**Hand-over note: powered exoskeleton, university lifting laboratory**

The laboratory studies people who handle heavy loads. It wants a full-body powered exoskeleton, with a stand to hang it in when empty, and will take two sets a year. The wearer should feel neither the suit nor the load.

**Work**
- Hold 45 kg in each hand with the arm stretched, ahead or to the side. Reach from shoulder to load: at least 700 mm.
- Squat with both loads, and climb 150 mm steps with them, one leg at a time.
- Knee and elbow bend to 105°, hip to 80°.
- In walking, the knees swing at 350°/s, hips and ankles at 250°/s fore and aft, both legs at once.

**Wearer**
- About 1.80 m tall, in boots up to 300 mm long, 115 mm wide at the ball and 80 mm at the heel.
- The suit may twist the lower leg with no more than 75 Nm, and lift the toes with no more than 105 Nm.
- If oil or current fails, every joint stays where it is. The wearer, with both hands busy, and a bystander must each be able to stop the suit.

**Supply (in place)**
- A ground unit gives oil at 21 MPa and 40 L/min, and 24 V at 5 A, through a tether. Its dump valve opens when a signal loop through the tether is broken. It has one pressure and one return line; the suit's couplings have M14 x 1.5 threads.

**Room**
- Suit no heavier than 75 kg, without stand and ground unit.
- The wearer walks through doors 1,000 mm wide and 2,100 mm high with arms hanging. The stand passes them too, and its base covers no more than 700 x 700 mm of floor.
- Indoors, on a dusty concrete floor.

**Who makes it**
- A small precision machine shop. It uses steel as delivered and hardens nothing afterwards. It has no moulds or press tools, and its tumbler takes pieces up to 300 mm long.

# The design

**What one arm and one leg must bear**

45 kg is 441 N. With the arm straight, the load hangs 797 mm from the shoulder, which asks 441 x 0.797 = 352 Nm there plus the arm's own weight. At the elbow the lever is 463 mm, or 204 Nm. With the elbow bent, the load twists the upper arm with 441 x 0.488 = 215 Nm.

For the legs I take the suit at 82 kg, my estimate from the pieces. With 90 kg of load, one leg carries 172 x 9.81 = 1,690 N. The wearer's own weight goes through his boots to the sole. On a 150 mm step the leg's 768 mm shorten to 618, which puts the knee 228 mm off the line from hip to ankle: 385 Nm.

The tether's 24 V at 5 A is 120 W, enough for valves and electronics only. The joints must run on oil.

**Joints beside a body that fills the best places**

Hip axes that meet in the wearer's own joint would need curved rails round the thigh. Instead, roll sits at the pelvis, pitch lies 145 mm further out, and yaw runs down the thigh. Knee, shank twist, ankle pitch and ankle roll follow, seven axes a leg. Each arm has five: shoulder roll and pitch, upper-arm twist, elbow and forearm twist. The suit drives the wearer only at boots, pelvis, harness and grips, so its axes needn't coincide with his.

**Full torque at the ends of a swing**

A cylinder on a crank would suit the knee badly: over 120° its lever falls to half at both ends. A vane actuator keeps its torque. With a 66 mm chamber, a 35 mm hub and 26 mm of width, it gives 21 x 26 x (33² - 17.5²) = 427 Nm. It serves hip roll, hip pitch, knee and shoulder roll. A fixed rib stops the vanes half a degree beyond each range.

Shoulder pitch needs 160°. At the hub a vane takes 26° and the port rib 20°, so two vanes leave only 134°. One vane would reach further at half the torque. I use two 38 mm pistons that pull tendons round a drum at 24 mm radius: 19.6 kN x 0.024 = 470 Nm at any angle. The doubled 5 mm braid runs dry inside a hollow 16 mm rod, so the seal runs on steel. It bears 60 kN, three times the pull. The elbow uses the same block.

**Twist inside a limb**

Smaller vane units lie along the limbs, with a 50 mm chamber round a 32 mm hub. At 34 mm wide they give 263 Nm in the arms, and at 24 mm 186 Nm in the legs. The ankle roll needs 1,690 x 0.078 = 132 Nm, because the boot stands 78 mm inside its axis.

Beside the screw holes only 4.5 mm of liner wall remains, at 21 x 25 / 4.5 = 117 MPa and pulsating, so liners and rotors are 42CrMo4. The large vanes' 7075 housings bear 21 x 33 / 8.5 = 82 MPa beside theirs; for both, fatigue at the holes is still to be worked out. A double-row bearing sets the rotor between the chamber's walls with 0.1 mm at each side. That is why nose, liner and rotor are held to ±0.02 mm.

**An ankle that pushes harder than it lifts**

A vane housing is 92 mm across; a cylinder 32 mm wide fits in front of the shank. Its unequal areas also suit the foot. A 22 mm bore on a 46 mm lever pushes the toes down with 367 Nm, and one foot loaded at the ball needs 1,690 x 0.182 = 308. At the ends of travel the lever shrinks to 31.1 and 33.5 mm, or 249 and 267 Nm.

The rod works in floor dust. From the oil outward it passes a bronze guide, a U-cup and a metal-cased wiper. A U-cup this small can't be folded into a closed groove, so a separate cover shuts its groove.

**When the oil goes**

Brakes on 24 axes would add bulk at every joint. A lock valve under each servo valve does the work: supply pressure holds it open, and without supply it shuts the oil into the actuator. Its reliefs open at 23 MPa in a jolt, and a screw lets a load down by hand.

Two settings are lower, at 7.5 MPa. The shank twist then gives way at 66 Nm, and the ankle lifts the toes with 92 Nm at most. An enabling switch in each grip and a button on the back case drop the safety relay, which also releases the ground unit's dump valve.

**Reading the wearer's push**

Heel post and foot rail are screwed to the sole, so the leg stands on it. The boot is strapped to a separate plate that rests on two six-axis sensors, 2 mm clear of the sole. A sensor between leg and sole would read suit and load as well. Grips, harness and pelvis box have sensors too, and every axis has an encoder.

**Back, yoke and stand**

Two 12 mm plates and a core form the yoke and hold the shoulder rotors at both ends. Below the yoke, the spine is thinnest at its foot, 56 x 30 mm. Two 9 mm screw holes leave 38 mm of width there, so with both shoulders stalled it bears 6 x 940,000 / (38 x 30²) = 165 MPa, a third of 7075-T6's yield, but about twice that at the holes' edges, whose life under repeated lifts isn't known yet. With 45 kg out on one side, 453 Nm reaches the spine's foot. Two 8 mm dowels 58 mm apart take it at 7.8 kN each.

The suit hangs by a stainless hoop, 385 mm ahead of the stand's post. That puts 310 Nm into a 60 x 3 mm tube, or 42 MPa.

**Two sets a year**

Nearly everything is milled or turned from stock: 7075-T6 for limbs and housings, 6061-T6 for most other aluminium pieces. Vane housings and cylinder barrels are anodised. The rotors' splines have round teeth, so one end mill cuts shaft and socket. Rotors and turned pins stay at the bar's 30 HRC.

The toe cap's dome is sand-cast in A356. The case cover and heel cup are sintered PA12, which needs no mould. Pieces too long for the tumbler get their edges broken on the machine.

Valves, sensors, encoders, bearings, bushes, seals and boot straps are bought.

**Hoses that cross moving joints**

A block behind the pelvis splits the tether's oil to four limb manifolds. Down each limb runs a sleeve, in two lengths on a leg, with two hoses and a loom; tees and crosses lead to the valves. Sleeves bow out beside the joints: from thigh to shank the sleeve is 450 mm long for fixings that come 400 apart at most. Hoses end in swivel nuts, so a valve comes off with two nuts, four screws and its lead.

**Order of building**

Weld the stand. Build each actuator on the bench, seals first. Join yoke, hoop, spine and pelvis, then add legs and arms. The tendons are hooked over their anchor pin before the drum goes between its ears. Fit boards and harness mount, hang the suit in its clamp, then lay the hoses and bleed joint by joint.

**Check against the brief**

- 45 kg a hand, arm stretched: met for holding ahead, except with both loads ahead of an upright wearer; not yet shown to the side. There the load and the arm's weight, about 50 Nm by estimate, ask 402 of shoulder roll's 427 Nm. The arm's share must be worked out from the model, and the chamber widened if it comes near 75; lifting sideways is to be tested too. With both loads straight ahead, balance fails first: with an 80 kg wearer the weight falls 90 x 750 / 252 = 268 mm ahead of the ankles, and the sole ends at 250. The ankles are near their limit too, at 883 x 0.75 / 2 = 331 of 367 Nm before the arms' own weight. He must lean back or step forward. Until he does, the control must let neither arm reach further, or lift a load off its rest, once the weight falls 200 mm ahead of the ankles, which it is to work out from the encoders, the computer's tilt sensor, the arms' oil pressures and the boots' sensors. This software has yet to be written. With his own weight over the ankles, each of the suit's then bears 252 x 9.81 x 0.2 / 2 = 247 of 367 Nm. On one foot a single ankle would bear all 494, so there the limit is 100 mm, and he must draw the loads in that far before he lifts a foot, even to step forward. An overhead line to the hoop must catch any fall with loads; hoop and yoke have to be worked out for it.
- Reach: met, 797 mm.
- Squat: met for knee torque; two knees need at most 1,690 / 2 x 0.378 = 319 Nm each. Balance in a deep squat is to be tested, since the hip's 90° leaves the back nearly upright.
- 150 mm steps: missed at full load with the weight over the boot's middle. The knee holds on the estimated mass, 385 of 427 Nm, a sum to repeat with the final mass, but the shank leans 36°, so 132 x sin 36° = 78 Nm twist it, and its relief opens at 66. The wearer must keep the weight within 66 mm of the ankle roll axis. At the ankle's end of travel the weight must stay within 147 mm ahead of its axis.
- Bend: met; knee and elbow 120°, hip 90°.
- Speed: not shown. Both legs need 35 of the 40 L/min, which leaves 0.2 for each of the 24 two-stage servo valves, whose pilots always pass oil. If they take more, the ground unit needs an accumulator before its dump valve. Speed under load is to be tested.
- Supply: met for current, 3 of the 5 A at 24 V, and for couplings, one pressure and one return with M14 x 1.5; the oil depends on the valves, as above.
- Lower-leg twist: met at 66 Nm in mid-range, missed at the stops. There the hip yaw's 186 Nm passes straight through. The boot plate needs a ski-type binding under it that lets go below 75 Nm of twist and 105 of toe lift and stops the suit. Whichever way the twist goes, it must free the plate toward the other foot, since the foot rail stands 6 mm beside it; the binding's height is to be worked out. All reliefs can then be 23 MPa, which keeps shank and ankle from giving way on steps, backward or without oil.
- Toe lift: met at 92 Nm in mid-range, missed at the toe-down stop, where the knee's 427 Nm reaches the boot. The binding must free it there too. The price is that on one foot the relief opens once the weight is 54 mm behind the ankle, or 37 mm at the end of its travel.
- Joints stay put: missed in part. Every axis has its lock valve, but the shank twist still gives way at 66 Nm and the ankle, toes down, at 92. Creep past the seals is to be tested.
- Stopping: met, by grip switches and button.
- Wearer feels neither suit nor load: to be tested.
- Wearer's height: to be tested. The hip axis stands 945 mm up, about 45 below his hip, and the boot binding will lift him further.
- Boots: met; 330 mm long, 128 at the ball, 92 at the heel.
- Mass: missed. The budget was 68 kg, and the pieces add up to about 82, to be weighed. Actuators that hold the full load account for it. Question to the laboratory: may it stay 7 kg over the 75 asked, plus the boot binding and whatever hoop and yoke gain, since its own soles carry it?
- Doors: met; about 840 mm wide with arms down and a little forward, since straight down the hooks would meet the thighs. The suit is 1,873 high with straight legs, the stand 1,907.
- Stand base: met, 560 x 590 mm.
- Dust: to be tested. The ankle rods have wipers, the arm rods have none; if their seals wear, the arm heads must take them.

Two further weak spots: hip yaw and ankle pitch can travel further than a leg, so force limits guard the wearer, not stops. And the ankle roll keeps its full 186 Nm, because it needs 132 to stand. Its stops must lie within the range of a wearer's ankle, to be measured.

**Still to do**

The model that follows has none of these changes. All five points keep it from the shop, the last because a no would change the actuators.

1. Draw the boot binding, test that it lets go under a man's weight, then reset the reliefs.
2. Agree with the laboratory where the overhead line can hang, and size hoop and yoke for it.
3. Measure ankles and set the roll's stops.
4. Work out the arm's moment, the fatigue of spine, liners and vane housings, and the valves' pilot flow.
5. Get the laboratory's answer on weight.

design.py (build123d, millimetres) builds the pieces and their assembly, and ends with product, the parts list, where each made piece names the folder of its shop programs. Part 1 of 5:

FILE: design.py
"""Full-body hydraulic exoskeleton with 24 servo axes, hanging in its stand. It faces -y; its left side is +x."""

import copy
import functools
import math
from collections import defaultdict, namedtuple
from contextlib import contextmanager

from build123d import *


# ---- Skeleton
PELVIS = (0, 30, 1014)  # midway between the hip roll axes
HIP_SPAN = 93
HIP = (145, -35, -83)  # hip pitch axis from the left roll axis
HIP_LINK_DROOP = 8
THIGH, SHANK, ANKLE = 378, 390, 95
YOKE = (0, 50, 1485)  # midway between the shoulder roll axes
SHOULDER_SPAN = 230
SHOULDER = (93, -10, 0)  # shoulder pitch axis from the left roll axis
UPPER_ARM, FOREARM, ELBOW_AHEAD = 333, 285, 26
PRESSURE, PAYLOAD = 21, 45  # MPa, and kg on each hook

# axis: range, speed in deg/s, angle on the stand (right, left)
AXES = {
    "hip roll": ((-25, 35), 172, (-17, -9)),
    "hip pitch": ((-15, 90), 292, (8, -4)),
    "hip yaw": ((-60, 40), 172, (-58, 15)),
    "knee": ((0, 120), 412, (48, 22)),
    "shank twist": ((-20, 35), 172, (31, 23)),
    "ankle pitch": ((-45, 45), 292, (27, 29)),
    "ankle roll": ((-20, 20), 338, (-12, -3)),
    "shoulder roll": ((0, 90), 172, (1.5, 4)),
    "shoulder pitch": ((-30, 130), 172, (2, -2)),
    "arm twist": ((-45, 45), 172, (0, 0)),
    "elbow": ((0, 120), 229, (1, 1)),
    "forearm twist": ((-60, 60), 229, (-10, 10)),
}
# Reliefs in the lock valves cap the pressure in every chamber. They are set low where the actuator could wrench the wearer's foot:
# both ways of the shank twist, which also gives way to the hip yaw above it (66 N m), and toe-up at the ankle (92 N m).
RELIEF, LOW_RELIEF = 23, 7.5
LOCKS = {"shank twist": "Twist lock valve", "ankle pitch": "Ankle lock valve"}
CROWDED, SPREAD = ("hip roll", "hip yaw", "shank twist", "ankle roll"), {"shoulder roll": 75, "hip roll": 20, "hip pitch": 50, "knee": 90}

# ---- Holes and fits
PITCH = {2: 0.4, 3: 0.5, 4: 0.7, 5: 0.8, 6: 1, 8: 1.25, 10: 1.5}
CLEAR = {2: 2.4, 3: 3.4, 4: 4.5, 5: 5.5, 6: 6.6, 8: 9, 10: 11}
HEAD = {3: 5.5, 4: 7, 5: 8.5, 6: 10, 8: 13}  # ISO 4762
KEY = {2: 1.3, 3: 2.5, 4: 3, 5: 4, 6: 5, 8: 6}
SUNK = 2.24  # ISO 10642 head, in diameters
POINT, JIG_POINT = 140, 118  # drill points
LEAD, CENTRE_HOLE = 0.5, 3  # lead-in chamfer, and depth of a 60 degree centre hole
RUN, TIGHT, GLUE = 0.05, 0.02, 0.1  # play of a running fit, off the shaft; interference of a press fit; play of a glued seat
EDGE_BREAK = 0.3  # chamfer on the cut edges and open threads that a hand meets
DOWEL_POSITION, YOKE_POSITION = 0.02, 0.035  # zones of the dowel holes that go in pairs, and of those across the yoke
BLEND = 6.5  # inside corners of deep outlines
ROOT = 3.2  # inside corners of chambers and vanes
INSERT = (5, 8)  # brass heat-set insert M4
GROOVE = {1.5: (2, 1.15), 2: (2.65, 1.6)}  # O-ring cord: width and depth of its groove

# ---- Servo valve: supply and return come in by two cone nipples, and open in its face beside the two service ports
VALVE = (40, 30, 14)
VALVE_CAP = (22, 24)
VALVE_SCREWS = [(u, v) for u in (-16, 16) for v in (-6.5, 6.5)]
VALVE_PORT = 6.1
VALVE_NIPPLES = [(v, 7) for v in (-10.5, 10.5)]
VALVE_PLUG = (17, 0, 19)

# ---- Lock valve, between each servo valve and its actuator. The supply port pilots its two poppets open; its reliefs and its release screw drain to the return port
LOCK_T, LOCK_HEAD, LOCK_RELIEFS, PILOT_DEEP = 10, (12, 18), 10, 5

# ---- Hose ends, each a swivel nut on a cone, and the expander plugs that close the oil drillings
Union = namedtuple("Union", "thread pitch flats cone nut ferrule bore long")
FEED_UNION = Union(thread=12, pitch=1.5, flats=14, cone=10, nut=12, ferrule=11, bore=5, long=28)
VALVE_UNION = Union(thread=8, pitch=1, flats=10, cone=6, nut=7, ferrule=8, bore=3, long=16)
NUT_GAP, ADAPTER_STUD, ADAPTER_HEX = 1.5, (10, 7), 6
HOSE_BEND = (10, 45)  # radius and angle of the bent ends that lift the arms' hoses over the swing of the shoulder brackets
EXPANDERS = {4: (4, 3), 5: (5.5, 4.3)}  # by diameter: length, and the drilling whose step it stands on

# ---- Encoders and force sensors
READER, READER_SCREWS, READER_AT, VANE_ENCODER = (7, 30, 3), 12, 28, (43, 48, 3)
SENSOR_D, SENSOR_H, SENSOR_CIRCLE, SENSOR_LEAD = 50, 14, 18, 10.5

# ---- Seals of all vane actuators: a cord round three sides of each vane, a cage of both ribs' cords and both face rings, and a ring at each end of the hub
VANE_GAP, SLIP = 0.1, 0.03  # all round the vanes and under the ribs; play of pilots and journals
STACK_BAND = 0.02  # plus or minus, on the faces of nose, liner and rotor that keep a twist actuator's vanes off both walls
VANE_SEAL, SEAL_GROOVE = 2.5, (3.3, 2.1)  # cord; width of its groove, and its floor under the face that it seals on: 16% squeeze
FACE_RING, RIB_GROOVE_OVER = 2, 1.2  # a face ring's bore over the chamber's, and the end of a rib's groove beyond the chamber's wall
FOOT_TIGHT, END_SQUEEZE, FOOT_LONG = 0.2, 0.3, 2  # each cord ends in a foot that is wider than its groove, and dams it
HUB_SEAL_OVER, HUB_SEAL_DEEP = 1, 2  # the ring's recess is this much wider than the hub, so that all cords end on the ring
OVERRUN = 0.5  # degrees from the end of an axis's range to its stop
BALANCE_D, BALANCE_ANGLE = 3, 18  # these holes open in the vanes' roots, which no rib's seal reaches

# ---- Large vane actuator: 21 MPa x 26 x (33^2 - 17.5^2) = 427 N m
VANE_BORE, VANE_HUB, VANE_WIDE, VANE_THICK, VANE_RIB = 66, 35, 26, 8, (6, 12)
HOUSING_R, HOUSING_WIDE, HOUSING_PAD = 46, 48, 50
PLATE_D, PLATE_T, PLATE_SINK = 87, (HOUSING_WIDE - VANE_WIDE) / 2, 4.4
PLATE_SCREWS, PLATE_CIRCLE, PLATE_CLOCK = 14, 38.5, 20  # 90 kN of preload against 33 kN of oil; none within that angle of the ports
PLATE_LAND, SEAT_STOCK = 4, 0.4  # the mill leaves stock in the plates' seats for the boring head
VANE_BUSH, VANE_LONG = (30, 34, 8), 71
VANE_FLANGE, VANE_FLOAT = (42, 2), 0.1  # the bushes' flanges take the thrust: a fork meets them after half the vanes' side gap
SPLINE_D, SPLINE_TEETH, SPLINE_R, SPLINE_PLAY = 29.6, 12, 1.75, 0.01  # round teeth 3 high: 75 MPa on three flanks in four
FORK_GAP, CHEEK_T, CHEEK_R, CHEEK_CLOCK, YOKE_CLOCK = 55, 9, 27, 30, 45
BLOCK_FROM, BLOCK_TO, BLOCK_DEEP = 48, 72, 44
CHEEK_SCREWS, CHEEK_DOWELS, CHEEK_DOWEL = [(66, v) for v in (-14, 0, 14)], [(56, v) for v in (-14, 14)], (8, 20)  # the dowels take the torque
DOWEL_SLIP = CHEEK_DOWEL[0] + TIGHT  # cheeks, shoulder brackets and spine slide onto their pressed dowels
FORK_WIDE = FORK_GAP + 2 * CHEEK_T
PLATE_HIGH = (FORK_GAP - VANE_FLOAT - VANE_WIDE) / 2 - VANE_FLANGE[1]

# ---- Twist actuators: 263 N m in the arms, 186 N m in the legs
Twist = namedtuple("Twist", "d bore hub wide circle nose flange screw bush")
TWIST_BUSH, LEG_BUSH = (12, 14, 10), (20, 23, 10)
ARM_TWIST = Twist(d=68, bore=50, hub=32, wide=34, circle=30.5, nose=30, flange=11, screw=55, bush=TWIST_BUSH)
LEG_TWIST = ARM_TWIST._replace(wide=24, screw=45, bush=LEG_BUSH)
HIP_TWIST = LEG_TWIST._replace(nose=114)
TWIST_THICK, TWIST_RIB, TWIST_ROOT = 6.5, (6, 6), 4.2
TWIST_SHAFT, TWIST_BEARING, STUB_FILLET = 28, (25, 47, 16), 1
STUB_LAND, VENT = 5, 3  # sealed at the shaft's diameter and vented behind, the stub balances the oil's thrust
SEAT_DEEP = STUB_LAND + TWIST_BUSH[2] + 0.5
TWIST_SCREWS, DOWEL, DOWEL_OUT, DOWEL_ANGLE = 8, 4, 5.5, 67.5
NOSE_MOUTH, NOSE_GAP, NOSE_LAND, NOSE_LEAD, NOSE_BORE, NOSE_BELL = 7, 1, 10, 2.7, 40, 53
CIRCLIP, CIRCLIP_GROOVE, SHIM = (49.5, 1.75), 1.85, (40, 46.8, 0.5)  # DIN 472 47 x 1.75; the shim is picked to leave the bearing no end play
SOCKET_DEEP, PIN_AT, CROSS_PIN = 32, 21, (8, 40)  # the pin lies near the spigot's end, where little bending is left
PIN_HOLE = CROSS_PIN[0] - TIGHT
TRANSDUCER = (10, 41)  # diameter, length

# ---- Hinge of shoulder pitch, elbow and ankle pitch: a pin in two flanged composite bushes, at 110 MPa with a stalled tendon and the load held out sideways
HINGE_BUSH, HINGE_FLANGE, HINGE_FLOAT = (20, 23, 15), (30, 1.5), 0.2
EAR_GAP, EAR_WIDE, EAR_R, EAR_FLOOR = 50, 68, 20, 28
HUB_D, HUB_WIDE, DRUM_D, DRUM_WIDE = 44, 21, 43, EAR_GAP - 2 * HINGE_FLANGE[1] - HINGE_FLOAT
PIN_HEAD, PIN_SEAT, PIN_BORE, ENCODER_X = 22, 5.5, (10, 42), 14
TENDON_D, TENDON_X = 5, 16
TENDON_R = (DRUM_D + TENDON_D) / 2
ANCHOR_R, ANCHOR_D, ANCHOR_HEAD, ANCHOR_LOBE = 28, 16, (24, 2), 15
DRUM_FLAT = ANCHOR_R - ANCHOR_D / 2 - TENDON_D  # the tendons' bights pass between this flat and the anchor pin
ANCHOR_FLAT = 9  # a flat on the head faces the drum's and lets the bights in; it still lies behind the ear, which keeps the pin in

# ---- Arm block: 21 MPa on 38 bore less 16 rod, at 24 = 470 N m
BLOCK_X, BLOCK_IN, BLOCK_Y = ARM_TWIST.d / 2, 41, 48
HEAD_TOP, HEAD_DECK, HEAD_BOTTOM, BASE_TOP, BASE_BOTTOM = -34, -83, -105, -172, -192  # the deck lies a stroke and a guide under the drum, which lengthens the block
HEAD_WALL, HEAD_WALL_END, HEAD_POST, EAR_FEET = 11, 11, (-9, 16), (40, 24)
BARREL_D, BARREL_BORE, BARREL_TOP, BARREL_LONG, BARREL_SEAL = 44, 38, -98, 78, 3.5
ARM_PISTON, ARM_ROD, ROD_SEAL, PISTON_SPARE = 10, (16, 83), (22, 4), 0.4  # with the piston on its stop, 8 of the guide's 9 still hold the rod
ROD_LIP, ROD_GROOVE = 1.5, 4.5  # the seal lies in a closed groove, behind a lip
ROD_BORE, ROD_SOCKET = 2 * TENDON_D + 0.2, (14.5, 30)  # mouth and length of the cone in which both ends of the tendon are cast
ELBOW_STOP = 17  # a ring under each of the elbow's pistons ends its stroke at 0 and 120 degrees
PILLAR_D, PILLARS = 14, [(-25, y) for y in (-38, 38)]
TIE_BOLTS = {8: [(-14, y) for y in (-26.5, 26.5)], 6: [(35.5, y) for y in (-42.5, 42.5)]}  # by thread; they clamp barrels and pillars
FACE_X, FACE_WIDE, FACE_T, FACE_BEVEL, FACE_Z = -8, 52, 4, 3, (BASE_BOTTOM, -36)
FACE_SCREWS = [(FACE_X + u, z) for z in (-44, -184) for u in (-13, 13)]
FACE_FLUTES = [((-19, -11), (-174, -54)), ((-3, 3), (-90, -54)), ((11, 19), (-174, -54))]
MANIFOLD_T, MANIFOLD_HALF, MANIFOLD_Z, MANIFOLD_VALVES, GAUGE_Y = 11, 30, (-220, -81), (-120, -174), 22
HEAD_PORT_Z, HEAD_PORT_END, HEAD_SCREWS = -91, (3, 17), [(-15, -98), (15, -98)]
LINER_Z = BASE_BOTTOM - ARM_TWIST.wide / 2
ARM_END = BASE_BOTTOM - ARM_TWIST.wide - ARM_TWIST.nose - NOSE_GAP
ELBOW_DROP, WRIST_NECK = UPPER_ARM + ARM_END, FOREARM + ARM_END

# ---- Shoulder, elbow and hand
FOOT_FACE, FOOT_ROW = HOUSING_R, 42
FOOT_SCREWS = [(y, z) for y in (-14, 14) for z in (-FOOT_ROW, FOOT_ROW)]  # M8 12.9, drawn to 20 kN
FOOT_DOWELS = [(0, z) for z in (-FOOT_ROW, FOOT_ROW)]  # they take the pitch moment
BRACKET_T, BRACKET_HALF, BRACKET_SINK = 12, 52, 8
BRACKET_RIB_T, BRACKET_RIB = 22, [(-6, BRACKET_HALF), (-6, 32, 6), (22, 4, 20), (34, -16, 6)]  # it ties the crossbar to the upper screws, outside the swing of the arm's ear
DRUM_FOOT, DRUM_FOOT_WIDE, DRUM_SCREWS, JAW = 52, 34, (17, 39), 6  # the foot lies between two jaws, which take the roll moment
CROSSBAR = ((FOOT_FACE, 118), (42, 64), (6, BRACKET_HALF))
PRONG_X, PRONG_T, PRONG_Y, PRONG_TOP = (19, 90), 18, (42, 70), 82
SHOULDER_EYE, SHOULDER_EYE_AT = (25, 12), (62.5, 62)
NECK_D, ELBOW_NECK = 40, 29
WRIST = (50, 42, 42)
WRIST_SCREWS = [(x, z) for x in (-19, 19) for z in (-9, -34)]
HOOK_FRONT = [(31, 0), (-31, 0), (-31, -177, 36), (-137, -177, 3), (-137, -195, 3), (-32, -195, 40), (31, -158, 40)]
HOOK_SIDE = [(-44, 0), (-44, -134, 12), (-62, -158), (-50, -195), (34, -195, 16), (34, 0)]
HOOK_WALL, HOOK_TOE, HOOK_SINK, HOOK_POINT = 6, (-195, -177), 9, (-55, -30)
HOOK_HOLLOW, HOOK_SEAT = (-184, -154), 8  # ends of the hollow's two walls; depth of the sensor's seat
SOCKET_AT, SOCKET = (-122, -38), (14, 44)  # the angled socket under the toe
GRIP_X, GRIP_HIGH, GRIP_D, GRIP_LONG, GRIP_RAKE = -98, 62, 30, 96, 15  # 30 to 50 under the grip for the fingers
LUG_R, LUG_T, GRIP_BASE = 16, 7, 6
ENABLE, ENABLE_SEAT, ENABLE_SCREWS = (12, 64, 7), 10, [(0, -25), (0, 25)]  # the enabling switch under the palm, and its floor from the grip's axis
BAR_D, BAR_LONG, BAR_TILT, BAR_SWING = 24, 170, 50, 36
BAR_PAD, BAR_PAD_T, BAR_BOSS, BAR_SEAT = 7, 8, 28, (-36, 20)

# ---- Leg
HIP_NECK, HIP_FLANGE, HIP_WEB, HIP_VENT = 112, 16, 20, -84
HIP_NECK_HALF, HIP_POCKET = [(40, -10), (34, -50, 40), (29, -84, 40), (29, HIP_FLANGE - HIP_NECK)], ((-21, 21), (-88, -52))
HIP_LINK_PLAN = [(40, -37), (86, -37, 14), (104, -57, 14), (182, -57), (182, -13), (128, -13, 30), (90, 37, 20), (40, 37)]
HIP_LINK_TOP, HIP_LINK_CREST, HIP_LINK_SHOULDER = 8, 128, 88
KNEE_NECK = THIGH - HIP_NECK - HIP_TWIST.wide - HIP_TWIST.nose - NOSE_GAP
KNEE_NECK_DEEP, KNEE_BLEND, KNEE_VALVE, KNEE_WELL = 50, 25, 63, 76
KNEE_TAPER = [(-50, 0), (KNEE_NECK, 0), (KNEE_NECK, 26), (70, 33, 120), (25, 60), (-50, 60)]
KNEE_BLOCK, KNEE_FLANGE, KNEE_POCKET = 110, 12, ((-9, 9), (-16, 16))
SLEEVE_D, SLEEVE_FROM, SLEEVE_LONG, SLEEVE_BANDS, SLEEVE_SCREW = 64, 5, 92, (18, 52, 80), 10
AMPLIFIER, AMPLIFIER_Z, SLEEVE_FLAT = (20, 46, 6), 51, 29.5
STRUT_TOP = SHANK - KNEE_BLOCK - LEG_TWIST.wide - LEG_TWIST.nose - NOSE_GAP
STRUT_BOSS, STRUT_WIDE, STRUT_WEB, STRUT_FLARE, STRUT_BOSS_Y = (48, 38), 34, 8, (32, 58), (-20, 25)
STRUT_SIDE = [(-13, 0), (13, 0), (13, 40, 60), (24, 170, 60), (24, 190), (-14, 190), (-14, 40)]
STRUT_POCKETS = [[(-9, 66, 4), (10, 66, 4), (14, 118, 4), (-9, 118, 4)], [(-9, 126, 4), (15, 126, 4), (18, 172, 4), (-9, 172, 4)]]
CYLINDER_EYE, LEVER, LUG_GAP, EYE_R = (-40, 212), 46, 14.4, 10
CYLINDER_BORE, CYLINDER_ROD, CYLINDER_SQUARE, CYLINDER_FRONT = 22, 12, 32, -24  # the ends of its stroke are the ankle's stops
CYLINDER_Z, CYLINDER_FLOOR, CYLINDER_VALVE, CYLINDER_PASSAGE = (-104, -14), -20, -55, -17
CYLINDER_FEEDS = (-22.5, -95.5)
GLAND_T, GLAND_SPIGOT, GLAND_CORNER, GLAND_SCREWS = 8, 6, 21.5, [(u, v) for u in (-12, 12) for v in (-12, 12)]
GLAND_PILOT, PILOT_CLEAR = (25, 2), 0.1  # the pilot centres the cover, which seats on the flange alone
GLAND_FLANGE = GLAND_T - GLAND_PILOT[1]
CUP, CUP_GROOVE = (20, 5), 6  # U-cup 12 x 20 x 5: too small to be folded, it lies in an open groove that the cover shuts
SEAL_LEAD, GROOVE_BEVEL, ROD_BEVEL = 20, 1.5, 3  # angle and lengths of the lead-ins that the lips pass
WIPER = (18, 3.5, 5)  # metal-cased wiper 12 x 18 x 3.5/5: its seat, case and height over the lip
CUP_LIP, WIPER_LIP = 0.5, 0.25  # each lip stands out by so much before it is fitted
COVER_T, COVER_NOSE, COVER_GAP = 6, (24, 1.5), 0.1  # the nose holds the wiper between the screws' heads; the gap is round the rod, behind the U-cup's heel
COVER_LONG = COVER_T + COVER_NOSE[1]
ROD_LONG, PISTON_LONG, CELL, ROD_END = 103, 12, (20, 26), 30.5  # drawn right in, the rod keeps its bevel outside the wiper
BRACKET_FRONT = -48
BRACKET_SIDE = [(-20, 10), (-56, 10, 9.9), (-56, -14, 12), (-34, -40, 20), (BRACKET_FRONT, -82, 20), (BRACKET_FRONT, -116), (24, -116), (24, -34, 30)]
TRUNNION, TRUNNION_OUT, TRUNNION_BUSH = (12, 32), 12, (14, 10)  # the front pivot of the ankle roll, in the foot rail: it takes the toe-off moment 94 ahead of the rotor's bearing
BRACKET_HALF_FRONT = [(20, -116, 17), (EAR_WIDE / 2, -30, 40), (EAR_WIDE / 2, EAR_R + 1)]
BRACKET_WINDOW = [(-25, -44, 5), (-38, -85, 5), (-13, -85, 5), (-13, -74, 5), (14, -74, 5), (14, -44, 5)]
BRACKET_BACK, BRACKET_POCKET, BRACKET_WEB, ROD_END_GAP = 24, -31, 16, 12.4

# ---- Foot, from the left ankle roll axis
FOOT_X, FOOT_BALL, FOOT_HALF, FOOT_HEEL = -78, -182, 64, 95
FOOT_PLATE_Z, SOLE_Z, TREAD_T, SOLE_RIM = (-54, -46), (-74, -56), 8, 4
FOOT_SENSORS, FOOT_LEAD = [(-86, 30), (FOOT_X, -165)], (-40, -63)
SOLE_POCKET = [(-18, -14, 12), (-48, -4, 12), (-48, 80, 24), (-128, 80, 38), (-132, -232, 50), (-24, -232, 50), (-18, -124, 60)]
SOLE_WELL = ((-26, 26), (30, 75))  # under the heel post, between its screws
FOOT_WAIST, EDGE_SCREW = (-82, -40), 4
POST_Y = BRACKET_BACK + NOSE_GAP + LEG_TWIST.nose + LEG_TWIST.wide
POST_T, POST_FOOT = 18, (8, 20, 28)  # the foot's front, height and half width
POST_SCREWS = [(x, y) for x in (-19, 19) for y in (18, 87)]
RAIL_BACK, RAIL_BOSS = BRACKET_FRONT - 1, 11
RAIL_HEAD = [(RAIL_BACK, RAIL_BOSS, 2), (-71, RAIL_BOSS, 8)]
RAIL_SIDE = [(4, SOLE_Z[1]), (4, -28), (RAIL_BACK, -28, 8), *RAIL_HEAD, (-100, -26, 20), (-120, -36), (-120, SOLE_Z[1])]
RAIL_HALF, RAIL_SCREWS = 8, (-14, -68, -100)
TOE_R, TOE_WALL, TOE_BACK, TOE_SCREWS, TOE_RIM = FOOT_HALF + 4.4, 4, -132, (-146, -172), (-74, -48, 48, 74)
TOE_HIGH, TOE_KNEE, TOE_SHOULDER = 96, (44, 50), (46, 32)  # height of the knee and reach of the shoulder, each with its radius
TOE_WINDOW, TOE_EYE, TOE_RAKE, TOE_DRAFT = (80, 46), (20, (-50, -28)), 14, 1.2
Strap = namedtuple("Strap", "half high wide")
HEEL_X, HEEL_R, HEEL_T, HEEL_SCREWS = -88, 46, 4, (-22, -4)  # inside, the cup takes a boot's heel of 92
TOE_STRAP, TOE_STRAP_Y = Strap(FOOT_HALF, 92, 40), -108
INSTEP_STRAP, INSTEP_LEAN = Strap(HEEL_R + HEEL_T, 116, 20), 40
STRAP_T, STRAP_END, STRAP_TEETH, BUCKLE = 2.5, 4, 7, (30, 9)
HEEL_Y, HEEL_HIGH, HEEL_WINDOW = 38, 136, ((-26, 26), (38, 86))
HEEL_SIDE = [(-30, 0), (55, 0), (55, HEEL_HIGH), (26, HEEL_HIGH - 6, 10), (-4, 74, 20), (-30, 30)]

# ---- Torso
YOKE_T, YOKE_TOP, YOKE_NOTCH, CORE_HALF = 12, 43, -43, 150
YOKE_HALF = [(192, YOKE_NOTCH, 5), (192, -88, 5), (234, -108, 8), (270, -102, 8), (262, -24, 30), (250, 8, 30), (226, YOKE_TOP, 4)]
CORE_POSTS = (-140, 140)
YOKE_SCREWS = [(x, z) for x in CORE_POSTS for z in (-32, 32)] + [(-70, -32), (70, -32)]
YOKE_DOWELS, YOKE_DOWEL_OUT = [(x, z) for x in CORE_POSTS for z in (-20, 20)], 7  # they take the arms' pitch moments from both plates into the core
YOKE_DOTS = [(x, z) for x in (160, 178) for z in (-22, 2)] + [(-208, 30), (-202, 18), (208, 30), (202, 18)]
CORE_EYE = (42, 10)  # the square window between the spine's screws, and its corners
CORE_WINDOW = [(29, 27, 10), (29, -37, 10), (61, -37, 10), (61, -24, 2.9), (79, -24, 2.9), (79, -37, 10), (131, -37, 10), (131, 27, 10)]
YOKE_POCKETS, YOKE_SKIN = [((32, 130), (-23, 28)), ((202, 254), (-84, -42))], 5  # in the plates' inner faces
SPINE_WIDE, SPINE_FOOT = 56, 974
SPINE_FACE, SPINE_NECK, SPINE_TIP, SPINE_TOP = YOKE[1] + FORK_GAP / 2 + YOKE_T, 122, 107, 1527
SPINE_SIDE = [(54, SPINE_FOOT), (84, SPINE_FOOT), (84, 1060, 60), (128, 1150, 80), (132, 1340, 120), (SPINE_NECK, 1425, 40), (SPINE_NECK, 1464, 20), (SPINE_TIP, 1504, 20), (SPINE_TIP, SPINE_TOP),
              (SPINE_FACE, SPINE_TOP), (SPINE_FACE, 1165, 50), (54, 1095, 30)]
SPINE_WINDOWS = [[(97, z, 7), (121, z, 7), (121, z + 38, 7), (97, z + 38, 7)] for z in (1186, 1262, 1308)] + [[(72, 1092, 7), (88, 1090, 7), (112, 1142, 7), (94, 1144, 7)]]
SPINE_LAP = [(back, long, [(x, z) for x in (-17, 17)]) for back, long, z in ((SPINE_NECK, 60, -32), (SPINE_TIP, 45, 32))]  # each row's seat, screw length and places
SPINE_TOP_SCREWS = [spot for *_, row in SPINE_LAP for spot in row]
SPINE_FOOT_SCREWS = [(x, z) for x in (-17, 17) for z in (-22, 6)]
SPINE_MANIFOLD = (110, 1205)
PELVIS_BEAM, PELVIS_COLUMN, PELVIS_SENSOR, PELVIS_WALL = (-30, 34), ((-36, 36), (-40, 68)), 36, 16
SPINE_DOWELS = [(0, z) for z in (SPINE_FOOT_SCREWS[0][1], PELVIS_SENSOR)]  # they take the roll moment of a load on one side
BOX_HALF, BOX_Z, BOX_Y, BOX_WALL, BOX_BOSS, LID_T = 90, (-55, 100), (-37, -7), 3, 4, 5
BOX_SCREWS = [(x, z) for x in (-76, 76) for z in (-41, 86)]
BOX_BOARDS = (-2, 53)
TIE, TIE_HEAD, TIE_INSIDE = (1.2, 3.6), (6, 5), 9  # thickness and width of a cable tie, its head, and its place behind a grommet's flange
GROMMETS, GROMMET_LIP, GROMMET_BARB = {12: (8, 16), 20: (15, 25)}, 2, 0.8  # by hole: bore and flange, for a 3 mm wall
LID_RECESS, LID_SINK = [(-64, -70), (64, -70), (64, 74, 8), (0, 90, 200), (-64, 74, 8)], 1.5
LID_HOLES = [(0, 38), (-13, 24), (13, 24), (0, 8), (-14, -6), (14, -6), (0, -18), (-12, -26), (12, -26)]
HARNESS_SENSOR = -11
STEM_HEAD, STEM_WIDE, STEM_T = ((-66, 66), (-40, 18)), 54, 10
STEM_KNEE, STEM_AHEAD, STEM_FOOT = (-60, -150), 36, -234
STEM_EYE, STEM_EYE_Z, STEM_RIB = (48, 22), 24, (26, 3)
STEM_DOTS = [(x, z) for x in (-20, 20) for z in (-80, -105, -130)]
HARNESS_BAR, HARNESS_BEVEL, HARNESS_CORNER, HARNESS_SINK = (200, 66, 24), 11, 10, 8
HARNESS_BOSS = (22, 12, 12)  # diameter, length and bore of the boss on its right end
HARNESS_HOLES = [(side * x, 0) for side in (-1, 1) for x in (38, 70, 88)]
HARNESS_BAR_Z, HARNESS_SCREWS = -14, [(x, z) for x in (-52, 52) for z in (-14, 14)]
CLAMP_PLATE, CLAMP_PLATES, CLAMP_SCREWS = (52, 32, 5), (-172, -215), [(x, z) for x in (-21, 21) for z in (-11, 11)]
CLAMP_EAR, HARNESS_POCKETS, HARNESS_WALL = 17, [(-92, -62), (-42, 42), (62, 92)], 12  # the pockets are in the bar's back
CASE_HALF, CASE_Z, CASE_DEEP, CASE_WALL, PANEL_T = 148, (70, 194), 72, 3, 3
CASE_SEAM = (12, 13.5)  # a groove round the cover
CASE_SIDE_SCREWS, CASE_BOSS = [(32, z) for z in (102, 132, 162)], 10  # they blank the spare mounting points in the cover's sides
CASE_VENTS = [side * (48 + 12 * k) for side in (-1, 1) for k in range(7)]
PANEL_TAB, PANEL_SCREWS = (70, 0), [(x, z) for x in (-55, 55) for z in (10, 32)]
CASE_SCREWS = [(x, z) for x in (-139, 139) for z in (79, 185)]
CASE_BOARDS, CASE_ENTRIES = [(-74, 148), (74, 148)], [(-9, 23, 12), (9, 23, 12), (-40, 48, 20), (40, 48, 20)]
MODULE, COMPUTER_AT, RELAY_AT = (110, 44, 20), (-72, 97), (72, 97)
STOP_AT, STOP_HOLE = (0, 112), 22.3
BOARD, BOARD_HOLES, STANDOFF = (130, 52, 1.6), [(x, y) for x in (-61, 61) for y in (-22, 22)], 12
BOARD_PLUG = (56, 5)  # mouths of the two connectors, from the middle and above the underside
MANIFOLD, MANIFOLD_PORTS, MANIFOLD_INLETS, MANIFOLD_SCREWS, MANIFOLD_X = (84, 42, 20), 12, (-4, 22), 30, 85
MAIN_FITTING_LONG = 30
TETHER_AT, TETHER, TETHER_PORTS, TETHER_T = (-200, 270), (84, 60, 90), 27, 12
TETHER_OUTLETS, SPANNER_ROOM = (21, 47, 73), 15  # heights of three limbs' ports, with the fourth's in the top; radius left free round a coupling
TETHER_STEP = (15, 22)  # above this height the block ends so far behind its galleries
TETHER_SCREWS = [(x, y) for x in (-34, 34) for y in (-23, 23)]
TETHER_EYE, TETHER_EYES = 30, [(-33 - 31 * k, 139 + 32 * k) for k in range(4)]  # holes that lighten the bracket
TETHER_FOOT = [(x, y) for x in (-20, 20) for y in (63, 77)]

# ---- Sleeves of the limbs, each with two hoses and a loom
THIGH_BUNDLE, LIMB_BUNDLE, TEE_LONG, TEE_WALL = 26, 20, 32, 2.5
BUNDLE_AT, CLIP_AT = (35, 33), (15, 180)  # where the sleeves are tied to the thigh and clipped to the shank
CLIP_WIDE, CLIP_T, CLIP_REACH = 12, 1.6, 19

# ---- Hoop and stand
HOOP_Y, HOOP_TOP, HOOP_D, HOOP_WALL = 5, 1848, 22, 2
HOOP_FLAT, HOOP_R, HOOP_BEND, HOOP_LEG = 50, 91, 134, 98
HOOP_STEM = (13, 46)  # half its width, and the height where it forks
HOOP_FLANGE, HOOP_SCREWS = (80, 54, 8), [(x, y) for x in (-31, 31) for y in (-17, 17)]
BASE, BASE_AT, BASE_TURN, BASE_FEET = (560, 590, 10), (-27, 61), 41, 8
BASE_HOLES = [(u * (BASE[0] / 2 - 20), v * (BASE[1] / 2 - 20)) for u in (-1, 1) for v in (-1, 1)]
BASE_EDGE_HOLES = [(u * BASE[0] / 6, v) for u in (-1, 1) for _, v in BASE_HOLES[:2]] + [(u, v * BASE[1] / 6) for u, _ in BASE_HOLES[::2] for v in (-1, 1)]
POST_AT, POST_D, POST_WALL, POST_KNEE = 390, 60, 3, 80
COLLAR_Y, COLLAR_LONG = 294, 20
SOCKET_TUBE, SOCKET_TOP = (70, 4.5), 285  # sleeve and collar slide over the post's tube with 1 of play, which the welds close
CLAMP, CLAMP_WAIST, CLAMP_T, CLAMP_NOTCH, CLAMP_GAP, CAP_T = (86, 90), (46, 40), 25, 18, 1, 60
CLAMP_BOLTS = [(x, z) for x in (-32, -14, 14, 32) for z in (-33, 33)]
CLAMP_WASHER = (8.4, 16, 1.6)  # ISO 7089
EYE_Y, EYE_T, EYE_RIM, EYE_HOLE, EYE_AT = 140, 12, 8.5, 14, 45


# ---- Modelling aids

WAYS = {"x": Vector(1, 0, 0), "y": Vector(0, 1, 0), "z": Vector(0, 0, 1)}
SKETCH_ON = {"x": Plane.YZ, "y": Plane.XZ, "z": Plane.XY}
FEATURES = {}  # by make function: its holes, its shape before them, and its turned profile
_open = []


def piece(make):
    """Builds a piece once, and keeps the list of its features for the machines."""
    @functools.cache
    @functools.wraps(make)
    def made():
        _open.append({"holes": []})
        part = make()
        FEATURES[make.__name__] = _open.pop()
        return part
    return made


def sin(degrees):
    return math.sin(math.radians(degrees))


def cos(degrees):
    return math.cos(math.radians(degrees))


def tan(degrees):
    return math.tan(math.radians(degrees))


def polar(radius, count, start=0, at=(0, 0)):
    return [(at[0] + radius * cos(start + 360 * k / count), at[1] + radius * sin(start + 360 * k / count)) for k in range(count)]


def both(half):
    return -half, half


def outline(points):
    """A face through points (u, v) or (u, v, corner radius)."""
    if sum(a[0] * b[1] - a[1] * b[0] for a, b in zip(points, [*points[1:], points[0]])) < 0:
        points = points[::-1]
    corners = []
    for before, here, after in zip([points[-1], *points], points, [*points[1:], points[0]]):
        at = Vector(here[:2])
        back, on = (Vector(before[:2]) - at).normalized(), (Vector(after[:2]) - at).normalized()
        if len(here) == 3:
            half = back.get_angle(on) / 2
            reach = here[2] / tan(half)
            corners.append((at + back * reach, at + (back + on).normalized() * (here[2] / sin(half) - here[2]), at + on * reach))
        else:
            corners.append((at,))
    edges = []
    for corner, following in zip(corners, [*corners[1:], corners[0]]):
        if len(corner) == 3:
            edges.append(Edge.make_three_point_arc(*corner))
        if (following[0] - corner[-1]).length > 1e-6:
            edges.append(Edge.make_line(corner[-1], following[0]))
    return Face(Wire(edges))


def panel(u, v, radius=0):
    """A rectangle between the limits u and v."""
    return outline([(a, b, radius) if radius else (a, b) for a, b in ((u[0], v[0]), (u[1], v[0]), (u[1], v[1]), (u[0], v[1]))])


def disc(d, at=(0, 0)):
    return Pos(*at) * Face(Wire.make_circle(d / 2))


def lobe(radius, points, at=(0, 0)):
    """Points that run counter-clockwise, closed by two tangents to a circle about at."""
    def touch(point, hand):
        u, v = point[0] - at[0], point[1] - at[1]
        return math.degrees(math.atan2(v, u) + hand * math.acos(radius / math.hypot(u, v)))
    start, end = touch(points[-1], 1), touch(points[0], -1)
    sweep = (end - start) % 360
    rim = [(at[0] + radius * cos(start + sweep * k / 2), at[1] + radius * sin(start + sweep * k / 2)) for k in range(3)]
    run = [rim[2], *points, rim[0]]
    return Face(Wire([Edge.make_three_point_arc(*rim), *(Edge.make_line(a, b) for a, b in zip(run, run[1:]))]))


def belt(circles):
    """The face inside a band round circles (centre, radius), taken counter-clockwise."""
    turns = [math.degrees(math.atan2(b[1] - a[1], b[0] - a[0]) - math.acos((r - s) / math.dist(a, b))) for (a, r), (b, s) in zip(circles, [*circles[1:], circles[0]])]
    arcs = [[polar(r, 1, start + (end - start) % 360 * k / 2, at)[0] for k in range(3)] for (at, r), start, end in zip(circles, [turns[-1], *turns], turns)]
    return Face(Wire([edge for arc, following in zip(arcs, [*arcs[1:], arcs[0]]) for edge in (Edge.make_three_point_arc(*arc), Edge.make_line(arc[2], following[0]))]))


def blended(sketch, radius):
    """A sketch whose inside corners are rounded for the mill."""
    face = sketch.face()
    hollow = lambda v: sum(face.is_inside((*at, 0)) for at in polar(0.1, 36, 1, (v.X, v.Y))) > 19
    return face.fillet_2d(radius, [v for v in face.outer_wire().vertices() if hollow(v)])


def along(axis, sketch, limits, mode=Mode.ADD):
    """Extrudes a sketch between two levels on the axis; the sketch's coordinates are the other two, in order."""
    low, high = sorted(limits)
    extrude(Pos(WAYS[axis] * low) * (SKETCH_ON[axis] * sketch), amount=high - low, dir=WAYS[axis], mode=mode)


def turned(profile):
    """Revolves points (r, z) about z."""
    if _open:
        _open[-1]["turned"] = profile
    revolve(Plane.XZ * outline(profile), Axis.Z)


def groove(r, z, cord, inside=False):
    """The four points of an O-ring groove about z in a turned face of radius r, with z rising."""
    wide, deep = GROOVE[cord]
    floor = r + deep if inside else r - deep
    return [(r, z - wide / 2), (floor, z - wide / 2), (floor, z + wide / 2), (r, z + wide / 2)]


def face_groove(axis, place, ring, level, way):
    """The groove of a ring of 1.5 cord and that bore, sunk from a level on the axis."""
    wide, deep = GROOVE[1.5]
    along(axis, place * (disc(ring + 1.5 + wide) - disc(ring + 1.5 - wide)), (level, level + way * deep), Mode.SUBTRACT)


def sink(p, holes):
    """Cuts holes (at, way, d, depth; flat, fit, lead, point, tap, recess) as their tools leave them."""
    tools = []
    for hole in holes:
        r, depth, lead = hole["d"] / 2, hole["depth"], hole.get("lead", 0)
        mouth = hole["tap"][0] / 2 if "tap" in hole else r
        points = [(0, 0), (mouth + lead, 0), (mouth, lead)] if lead else [(0, 0), (mouth, 0)]
        if "tap" in hole:
            points += [(mouth, hole["tap"][2]), (r, hole["tap"][2])]
        if "recess" in hole:
            d, start, wide = hole["recess"]
            points += [(r, start), (d / 2, start), (d / 2, start + wide), (r, start + wide)]
        points += [(r, depth), (0, depth if hole.get("flat") else depth + r / tan(hole.get("point", POINT) / 2))]
        tools.append(Plane(hole["at"], z_dir=hole["way"]) * Solid.revolve(Plane.XZ * outline(points), 360, Axis.Z))
    if _open:
        _open[-1]["blank"] = _open[-1].get("blank") or copy.deepcopy(p.part)
        _open[-1]["holes"] += holes
    add(tools, mode=Mode.SUBTRACT)


def drilled(p, face, level, spots, d, depth, **more):
    """Holes into a face such as "+z" at that level; spots are in the other two coordinates."""
    k = "xyz".index(face[1])
    way = WAYS[face[1]] * (-1 if face[0] == "+" else 1)
    sink(p, [{"at": (*spot[:k], level, *spot[k:]), "way": tuple(way), "d": d, "depth": depth, **more} for spot in spots])


def tapped(p, face, level, spots, m, depth, pitch=None, drill=None, **more):
    pitch = pitch or PITCH[m]
    drilled(p, face, level, spots, round(m - pitch + 0.01, 1), drill or depth + 3 * pitch, tap=(m, pitch, depth), **more)


def tapped_through(p, face, level, spots, m, thick, **more):
    tapped(p, face, level, spots, m, thick + 2.2 * PITCH[m], drill=thick + 4 * PITCH[m], **more)


def cleared(p, face, level, spots, m, thick, sunk=False, counterbore=0):
    """Clearance holes, plain, countersunk or counterbored."""
    if counterbore:
        drilled(p, face, level, spots, HEAD[m] + 1, counterbore, flat=True)
    inward = counterbore * (-1 if face[0] == "+" else 1)
    drilled(p, face, level + inward, spots, CLEAR[m], thick - counterbore + 0.5, lead=(SUNK * m - CLEAR[m]) / 2 if sunk else 0)


def reamed(p, face, level, spots, d, thick):
    drilled(p, face, level, spots, d, thick + 1.5, fit="ream", lead=0.3)


def bored(p, face, level, spots, d, depth):
    drilled(p, face, level, spots, d, depth, flat=True, fit="bore", lead=LEAD)


def plugged(p, face, level, spots, d, depth):
    """An oil drilling, with the stepped seat of its expander plug."""
    long, passage = EXPANDERS[d]
    drilled(p, face, level, spots, d, long, flat=True)
    drilled(p, face, level + long * (-1 if face[0] == "+" else 1), spots, passage, depth - long)


def insert_holes(axis, limits, spots):
    for spot in spots:
        along(axis, disc(INSERT[0], spot), limits, Mode.SUBTRACT)


def valve_seat(p, face, level, at, port, depth, upright=False):
    """Four screws and the two service ports of a servo valve; upright: its length lies along the second coordinate."""
    lay = lambda spots: [(at[0] + s[upright], at[1] + s[not upright]) for s in spots]
    tapped(p, face, level, lay(VALVE_SCREWS), 3, 7)
    drilled(p, face, level, lay([(u, 0) for u in both(VALVE_PORT)]), port, depth)


def dowel_spots(twist, turn=0):
    return [(twist.circle * cos(turn + a), twist.circle * sin(turn + a)) for a in both(DOWEL_ANGLE)]


def twist_seat(p, face, level, twist, vent, turn=0):
    """The face that closes a twist actuator: the recess of the hub's seal, the stub's bore, the seat of its bush, a vent that long, screws and dowels."""
    inward = -1 if face[0] == "+" else 1
    drilled(p, face, level, [(0, 0)], twist.hub + HUB_SEAL_OVER, HUB_SEAL_DEEP, flat=True, fit="bore")
    drilled(p, face, level + inward * HUB_SEAL_DEEP, [(0, 0)], TWIST_SHAFT + 2 * VANE_GAP, STUB_LAND - HUB_SEAL_DEEP, flat=True, fit="bore")
    drilled(p, face, level + inward * STUB_LAND, [(0, 0)], twist.bush[1], SEAT_DEEP - STUB_LAND, flat=True, fit="bore", lead=LEAD, chamfer_mill=8, chamfer_deep=3)
    drilled(p, face, level + inward * SEAT_DEEP, [(0, 0)], VENT, vent + 0.5)
    tapped(p, face, level, polar(twist.circle, TWIST_SCREWS), 4, 11.5)
    reamed(p, face, level, dowel_spots(twist, turn), DOWEL + TIGHT, DOWEL_OUT)


def cheek_seat(p, face, level, lay):
    """Screws and dowels of a cheek; lay takes a spot of the cheek to this face."""
    tapped(p, face, level, [lay(*spot) for spot in CHEEK_SCREWS], 6, 13)
    reamed(p, face, level, [lay(*spot) for spot in CHEEK_DOWELS], PIN_HOLE, CHEEK_DOWEL[1] - CHEEK_T)


def sensor_holes(at, tool_side):
    return polar(SENSOR_CIRCLE, 3, 30 if tool_side else 90, at)


# ---- Vane actuators

def travel(axis, zero, sense=1):
    """The angles from the ported rib between which a vane moves; it stands at zero when the axis does."""
    return sorted(zero + sense * end for end in AXES[axis][0])


def slot(reach):
    """A cord's groove along x, with round ends."""
    return panel(both(reach), both(SEAL_GROOVE[0] / 2), SEAL_GROOVE[0] / 2)

def chamber(bore, hub, rib, thick, root, ends):
    """A bore with two ribs that reach the hub: the ports lie beside the one on +x, and the other is as wide as stops the vanes at their ends."""
    land, relief = hub / 2 + VANE_GAP, SEAL_GROOVE[0]
    half, turn = 90 - (ends[1] - ends[0]) / 2 - OVERRUN, Rot(0, 0, 90 + sum(ends) / 2)
    flank = lambda side, reach: (reach * cos(half) + thick / 2 * sin(half), side * (reach * sin(half) - thick / 2 * cos(half)))
    on_circle = lambda shape, r: [v for v in shape.vertices() if abs(math.hypot(v.X, v.Y) - r) < 0.01]
    stop = (outline([(thick / 2 / sin(half), 0), flank(-1, bore), (2 * bore, 0), flank(1, bore)]) - disc(2 * land)).face()
    with BuildSketch() as room:
        Circle(bore / 2)
        add(outline([(hub / 2 - 1, -rib[0] / 2), (bore / 2 + 1, -rib[1] / 2), (bore / 2 + 1, rib[1] / 2), (hub / 2 - 1, rib[0] / 2)]), mode=Mode.SUBTRACT)
        Circle(land)
        fillet(on_circle(room, bore / 2), ROOT)
        add(turn * stop.fillet_2d(root + 0.2, [v for v in on_circle(stop, land) if abs(v.Y) > 1]), mode=Mode.SUBTRACT)
        for side in (-1, 1):
            add(turn * disc(relief, flank(side, math.sqrt(((bore - relief) / 2 + VANE_GAP) ** 2 - (thick / 2) ** 2))))
        add(slot(hub / 2 + SEAL_GROOVE[1]))
    return room.sketch.face()


def cage_grooves(axis, place, bore, faces):
    """The grooves of the chamber's seal in both faces: round the chamber, and along both ribs."""
    for level, inward in zip(faces, (1, -1)):
        along(axis, place * slot(bore / 2 + RIB_GROOVE_OVER), (level, level + inward * SEAL_GROOVE[1]), Mode.SUBTRACT)
        face_groove(axis, place, bore + FACE_RING, level, inward)


def vane_grooves(axis, bore, hub, faces):
    """The cords' grooves over the tips and down both sides of two vanes that lie along the axis."""
    (wide, deep), (low, high) = SEAL_GROOVE, faces
    for side in (-1, 1):
        along(axis, panel(both(wide / 2), faces), (side * (bore / 2 - deep), side * bore), Mode.SUBTRACT)
        for limits in ((low - wide, low + deep), (high - deep, high + wide)):
            along(axis, panel(both(wide / 2), limits, wide / 2), (side * (hub / 2 + VANE_GAP), side * bore), Mode.SUBTRACT)


def between_vanes(bore, hub, thick, root):
    """What is cut from a disc to leave a hub with two vanes along x."""
    with BuildSketch() as rotor:
        Circle(hub / 2)
        Rectangle(bore + 8, thick)
        fillet([v for v in rotor.vertices() if abs(v.X) < hub / 2], root)
    return disc(bore + 4) - rotor.sketch.face()


def spline(play=0.0, turn=0, at=(0, 0)):
    """A spline whose teeth and gaps are arcs, so that one end mill cuts shaft and socket."""
    half, tips = 180 / SPLINE_TEETH, SPLINE_D / 2 - SPLINE_R
    gaps = tips * cos(half) + math.sqrt(4 * SPLINE_R ** 2 - (tips * sin(half)) ** 2)
    ray = lambda r, a: Vector(r * cos(a), r * sin(a))
    flank = lambda tip, gap: ray(tips, tip) + (ray(gaps, gap) - ray(tips, tip)).normalized() * (SPLINE_R - play)
    edges = []
    for a in [turn + 2 * half * k for k in range(SPLINE_TEETH)]:
        edges.append(Edge.make_three_point_arc(flank(a, a - half), ray(SPLINE_D / 2 - play, a), flank(a, a + half)))
        edges.append(Edge.make_three_point_arc(flank(a, a + half), ray(gaps - SPLINE_R - play, a + half), flank(a + 2 * half, a + half)))
    return Pos(*at) * Face(Wire(edges))


def balance_holes(p, hub, level, turn=0):
    """Two holes through a rotor's hub, each joining opposite chambers and drilled from both."""
    r = hub / 2 + ROOT
    mouths = [(turn + side * BALANCE_ANGLE + half, level + side * 5) for side in (-1, 1) for half in (0, 180)]
    sink(p, [{"at": (r * cos(a), r * sin(a), z), "way": (-cos(a), -sin(a), 0), "d": BALANCE_D, "depth": r + 1} for a, z in mouths])


def vane_room(ends, axis="z", at=(0, 0), turn=0):
    """The chamber of a large vane actuator, between the seats of its two plates."""
    place = Pos(*at) * Rot(0, 0, turn)
    along(axis, place * chamber(VANE_BORE, VANE_HUB, VANE_RIB, VANE_THICK, ROOT, ends), both(HOUSING_WIDE / 2), Mode.SUBTRACT)
    for side in (-1, 1):
        along(axis, disc(PLATE_D - SEAT_STOCK, at), (side * VANE_WIDE / 2, side * HOUSING_WIDE), Mode.SUBTRACT)
    cage_grooves(axis, place, VANE_BORE, both(VANE_WIDE / 2))


def plate_screws():
    """Every second one goes in from the other side."""
    pitch = (360 - 2 * PLATE_CLOCK) / (PLATE_SCREWS - 1)
    return [polar(PLATE_CIRCLE, 1, PLATE_CLOCK + k * pitch)[0] for k in range(PLATE_SCREWS)]


def plate_holes(p, face="+z", at=(0, 0), turn=0):
    for sign, side in (("+", 1), ("-", -1)):
        drilled(p, sign + face[1], side * HOUSING_WIDE / 2, [at], PLATE_D, PLATE_T, flat=True, fit="bore", lead=LEAD, milled=True)
    cleared(p, face, VANE_WIDE / 2, [(at[0] + u * cos(turn) - v * sin(turn), at[1] + u * sin(turn) + v * cos(turn)) for u, v in plate_screws()], 4, VANE_WIDE)


@piece
def make_vane_plate():
    r, bore, seat, boss, top = (PLATE_D - SLIP) / 2, VANE_BUSH[0] / 2 + VANE_GAP, VANE_BUSH[1] / 2, VANE_FLANGE[0] / 2, PLATE_HIGH
    recess = (VANE_HUB + HUB_SEAL_OVER) / 2
    with BuildPart() as p:
        turned([(recess, 0), (r - LEAD, 0), (r, LEAD), (r, PLATE_T - LEAD), (r - LEAD, PLATE_T), (boss, PLATE_T), (boss, top), (seat + LEAD, top), (seat, top - LEAD), (seat, PLATE_LAND),
                (bore, PLATE_LAND), (bore, HUB_SEAL_DEEP), (recess, HUB_SEAL_DEEP)])
        cleared(p, "+z", PLATE_T, plate_screws()[::2], 4, PLATE_T, counterbore=PLATE_SINK)
        tapped_through(p, "+z", PLATE_T, plate_screws()[1::2], 4, PLATE_T)
        tapped(p, "+z", PLATE_T, [(READER_AT, v) for v in both(READER_SCREWS)], 2, 4)
    return p.part


@piece
def make_vane_rotor():
    journal, side_face, neck = (VANE_BUSH[0] - SLIP) / 2, VANE_WIDE / 2 - VANE_GAP, FORK_GAP / 2
    half = [(VANE_BORE / 2 - VANE_GAP, side_face), (journal, side_face), (journal, VANE_LONG / 2 - 1), (journal - 1, VANE_LONG / 2), (0, VANE_LONG / 2)]
    with BuildPart() as p:
        turned([(r, -z) for r, z in half[::-1]] + half)
        along("z", between_vanes(VANE_BORE, VANE_HUB, VANE_THICK, ROOT), both(VANE_WIDE / 2), Mode.SUBTRACT)
        vane_grooves("x", VANE_BORE, VANE_HUB, both(VANE_WIDE / 2))
        for side in (-1, 1):
            along("z", disc(VANE_HUB) - spline(SPLINE_PLAY), (side * neck, side * VANE_LONG), Mode.SUBTRACT)
        for face, level in (("+z", VANE_LONG / 2), ("-z", -VANE_LONG / 2)):
            tapped(p, face, level, [(0, 0)], 8, 16)
        balance_holes(p, VANE_HUB, 0)
    return p.part


@piece
def make_cheek():
    with BuildPart() as p:
        along("z", lobe(CHEEK_R, [(BLOCK_TO, v) for v in both(BLOCK_DEEP / 2)]) - spline(), both(CHEEK_T / 2))
        cleared(p, "+z", CHEEK_T / 2, CHEEK_SCREWS, 6, CHEEK_T)
        reamed(p, "+z", CHEEK_T / 2, CHEEK_DOWELS, DOWEL_SLIP, CHEEK_T)
    return p.part


def twist_liner(twist, axis):
    with BuildPart() as p:
        along("z", blended(disc(twist.d) + panel((-twist.d / 2, 0), both(VALVE[0] / 2 + 1)), BLEND), (-twist.wide, 0))
        along("z", Rot(0, 0, 180) * chamber(twist.bore, twist.hub, TWIST_RIB, TWIST_THICK, TWIST_ROOT, travel(axis, 90)), (-twist.wide, 0), Mode.SUBTRACT)
        cage_grooves("z", Pos(), twist.bore, (-twist.wide, 0))
        cleared(p, "+z", 0, polar(twist.circle, TWIST_SCREWS), 4, twist.wide)
        reamed(p, "+z", 0, dowel_spots(twist), DOWEL - TIGHT, twist.wide)
        valve_seat(p, "-x", -twist.d / 2, (0, -twist.wide / 2), 3, 14)
    return p


@piece
def make_arm_liner():
    return twist_liner(ARM_TWIST, "arm twist").part


@piece
def make_forearm_liner():
    return twist_liner(ARM_TWIST, "forearm twist").part


@piece
def make_hip_liner():  # turned over in the right leg
    return twist_liner(HIP_TWIST, "hip yaw").part


@piece
def make_leg_liner():  # turned over in the right leg
    return twist_liner(LEG_TWIST, "shank twist").part


@piece
def make_ankle_liner():
    return twist_liner(LEG_TWIST, "ankle roll").part


def twist_rotor(twist):
    stub, shaft, root = (twist.bush[0] - SLIP) / 2, TWIST_SHAFT / 2, STUB_LAND - STUB_FILLET
    journal, spigot = (TWIST_BEARING[0] + TIGHT / 2) / 2, (TWIST_BEARING[0] - SLIP) / 2
    shoulder, link = -twist.wide - twist.nose + NOSE_MOUTH + TWIST_BEARING[2], -twist.wide - twist.nose - NOSE_GAP
    end, top, tip = link - SOCKET_DEEP + 1, STUB_LAND + TWIST_BUSH[2], twist.bore / 2 - VANE_GAP
    with BuildPart() as p:
        turned([(0, end), (spigot - 1, end), (spigot, end + 1), (spigot, link), (journal, link + LEAD), (journal, shoulder, LEAD), (shaft - 0.3, shoulder), (shaft, shoulder + 1),
                (shaft, VANE_GAP - twist.wide), (tip, VANE_GAP - twist.wide), (tip, -VANE_GAP), (shaft, -VANE_GAP), (shaft, root - LEAD), (shaft - LEAD, root),
                (stub, root, STUB_FILLET), (stub, top - LEAD), (stub - LEAD, top), (0, top)])
        if twist == HIP_TWIST:  # centre hole for the tailstock
            add(Pos(0, 0, end) * Solid.make_cone(CENTRE_HOLE * tan(30), 0, CENTRE_HOLE), mode=Mode.SUBTRACT)
        along("z", Rot(0, 0, 90) * between_vanes(twist.bore, twist.hub, TWIST_THICK, TWIST_ROOT), (-twist.wide, 0), Mode.SUBTRACT)
        vane_grooves("y", twist.bore, twist.hub, (-twist.wide, 0))
        drilled(p, "-y", -journal, [(0, link - PIN_AT)], PIN_HOLE, TWIST_BEARING[0] + 1.5, fit="ream")
        balance_holes(p, twist.hub, -twist.wide / 2, 90)
    return p


@piece
def make_arm_vane_rotor():
    return twist_rotor(ARM_TWIST).part


@piece
def make_hip_vane_rotor():
    return twist_rotor(HIP_TWIST).part


@piece
def make_leg_vane_rotor():
    return twist_rotor(LEG_TWIST).part


def between_screws(radius):
    """Two places on the valve's side, for the encoder's lead."""
    return [(radius * cos(a), radius * sin(a)) for a in (157.5, 202.5)]


def twist_nose(twist):
    """Flange and barrel outside; bearing seat with circlip groove, relief, land and the recess of the hub's seal inside."""
    r, bell, mouth, recess = twist.d / 2, NOSE_BELL / 2, -twist.nose, (twist.hub + HUB_SEAL_OVER) / 2
    seat, land, floor = (TWIST_BEARING[1] - TIGHT) / 2, TWIST_SHAFT / 2 + VANE_GAP, mouth + NOSE_MOUTH + TWIST_BEARING[2]
    clip = mouth + NOSE_MOUTH - SHIM[2] - CIRCLIP[1]
    relief = [(NOSE_BORE / 2, floor + 0.5), (NOSE_BORE / 2, -NOSE_LAND), (land, -NOSE_LAND)] if twist == HIP_TWIST else [(land, floor + 0.5)]
    with BuildPart() as p:
        turned([(r, 0), (r, LEAD - twist.flange), (r - LEAD, -twist.flange), (bell, -twist.flange), (bell, mouth + LEAD), (bell - LEAD, mouth),
                (seat + LEAD, mouth), (seat, mouth + LEAD), (seat, clip), (CIRCLIP[0] / 2, clip), (CIRCLIP[0] / 2, clip + CIRCLIP_GROOVE), (seat, clip + CIRCLIP_GROOVE), (seat, floor),
                (seat - 2.5, floor), (seat - 2.5, floor + 0.5), *relief, (land, -HUB_SEAL_DEEP), (recess, -HUB_SEAL_DEEP), (recess, 0)])
        cleared(p, "+z", 0, polar(twist.circle, TWIST_SCREWS), 4, twist.flange)
        reamed(p, "+z", 0, dowel_spots(twist), DOWEL + TIGHT, DOWEL_OUT)
        sink(p, [{"at": (*at, mouth + NOSE_LEAD), "way": (-at[0] / bell, -at[1] / bell, 0), "d": 2.5, "depth": bell - seat + 0.5} for at in between_screws(bell)])
    return p


@piece
def make_hip_nose():
    return twist_nose(HIP_TWIST).part


@piece
def make_leg_nose():  # in the arms too
    return twist_nose(LEG_TWIST).part


# ---- Hinges

def anchor_angle(axis):
    """Where on its drum an axis's tendons never lift off, from +y toward +z."""
    return 90 - sum(AXES[axis][0]) / 2


def anchor_spot(axis):
    return polar(ANCHOR_R, 1, anchor_angle(axis))[0]


def hinge_hub(axis=None):
    """The hub of a hinge; as the drum of an axis, it has a flat under the anchor pin."""
    track = disc(DRUM_D)
    if axis:
        track = (track - panel((DRUM_FLAT, DRUM_D), both(DRUM_D))).face()
        track = Rot(0, 0, anchor_angle(axis)) * track.fillet_2d(2 * TENDON_D, track.vertices())
    along("x", disc(HUB_D), both(HUB_WIDE / 2))
    along("x", track, both(DRUM_WIDE / 2))


def hub_seats(p, axis=None):
    bored(p, "+x", DRUM_WIDE / 2, [(0, 0)], HINGE_BUSH[1], DRUM_WIDE + 0.5)
    if axis:
        reamed(p, "+x", HUB_WIDE / 2, [anchor_spot(axis)], ANCHOR_D, HUB_WIDE)


def ear_holes(p):
    """The hinge pin's way in from +x, its seat and screw in the far ear, and the screws of the encoder's reader."""
    bored(p, "+x", EAR_WIDE / 2, [(0, 0)], PIN_HEAD, (EAR_WIDE - EAR_GAP) / 2 + 1)
    drilled(p, "+x", -EAR_GAP / 2, [(0, 0)], HINGE_BUSH[0], PIN_SEAT, flat=True, fit="bore")
    cleared(p, "-x", -EAR_WIDE / 2, [(0, 0)], 5, 5, sunk=True)
    tapped(p, "+z", -EAR_FLOOR, [(-ENCODER_X, v) for v in both(READER_SCREWS)], 2, 4)


@piece
def make_hinge_pin():  # its screw draws it onto the floor of its seat, and leaves the ears unstrained
    head, shank, long, end = (PIN_HEAD - SLIP) / 2, (HINGE_BUSH[0] - SLIP) / 2, (EAR_WIDE - EAR_GAP) / 2, EAR_GAP + PIN_SEAT
    with BuildPart() as p:
        turned([(0, -long), (head - LEAD, -long), (head, LEAD - long), (head, -LEAD), (head - LEAD, 0), (shank, 0), (shank, end - LEAD), (shank - LEAD, end), (0, end)])
        tapped(p, "+z", end, [(0, 0)], 5, 14)
        drilled(p, "-z", -long, [(0, 0)], *PIN_BORE)
    return p.part
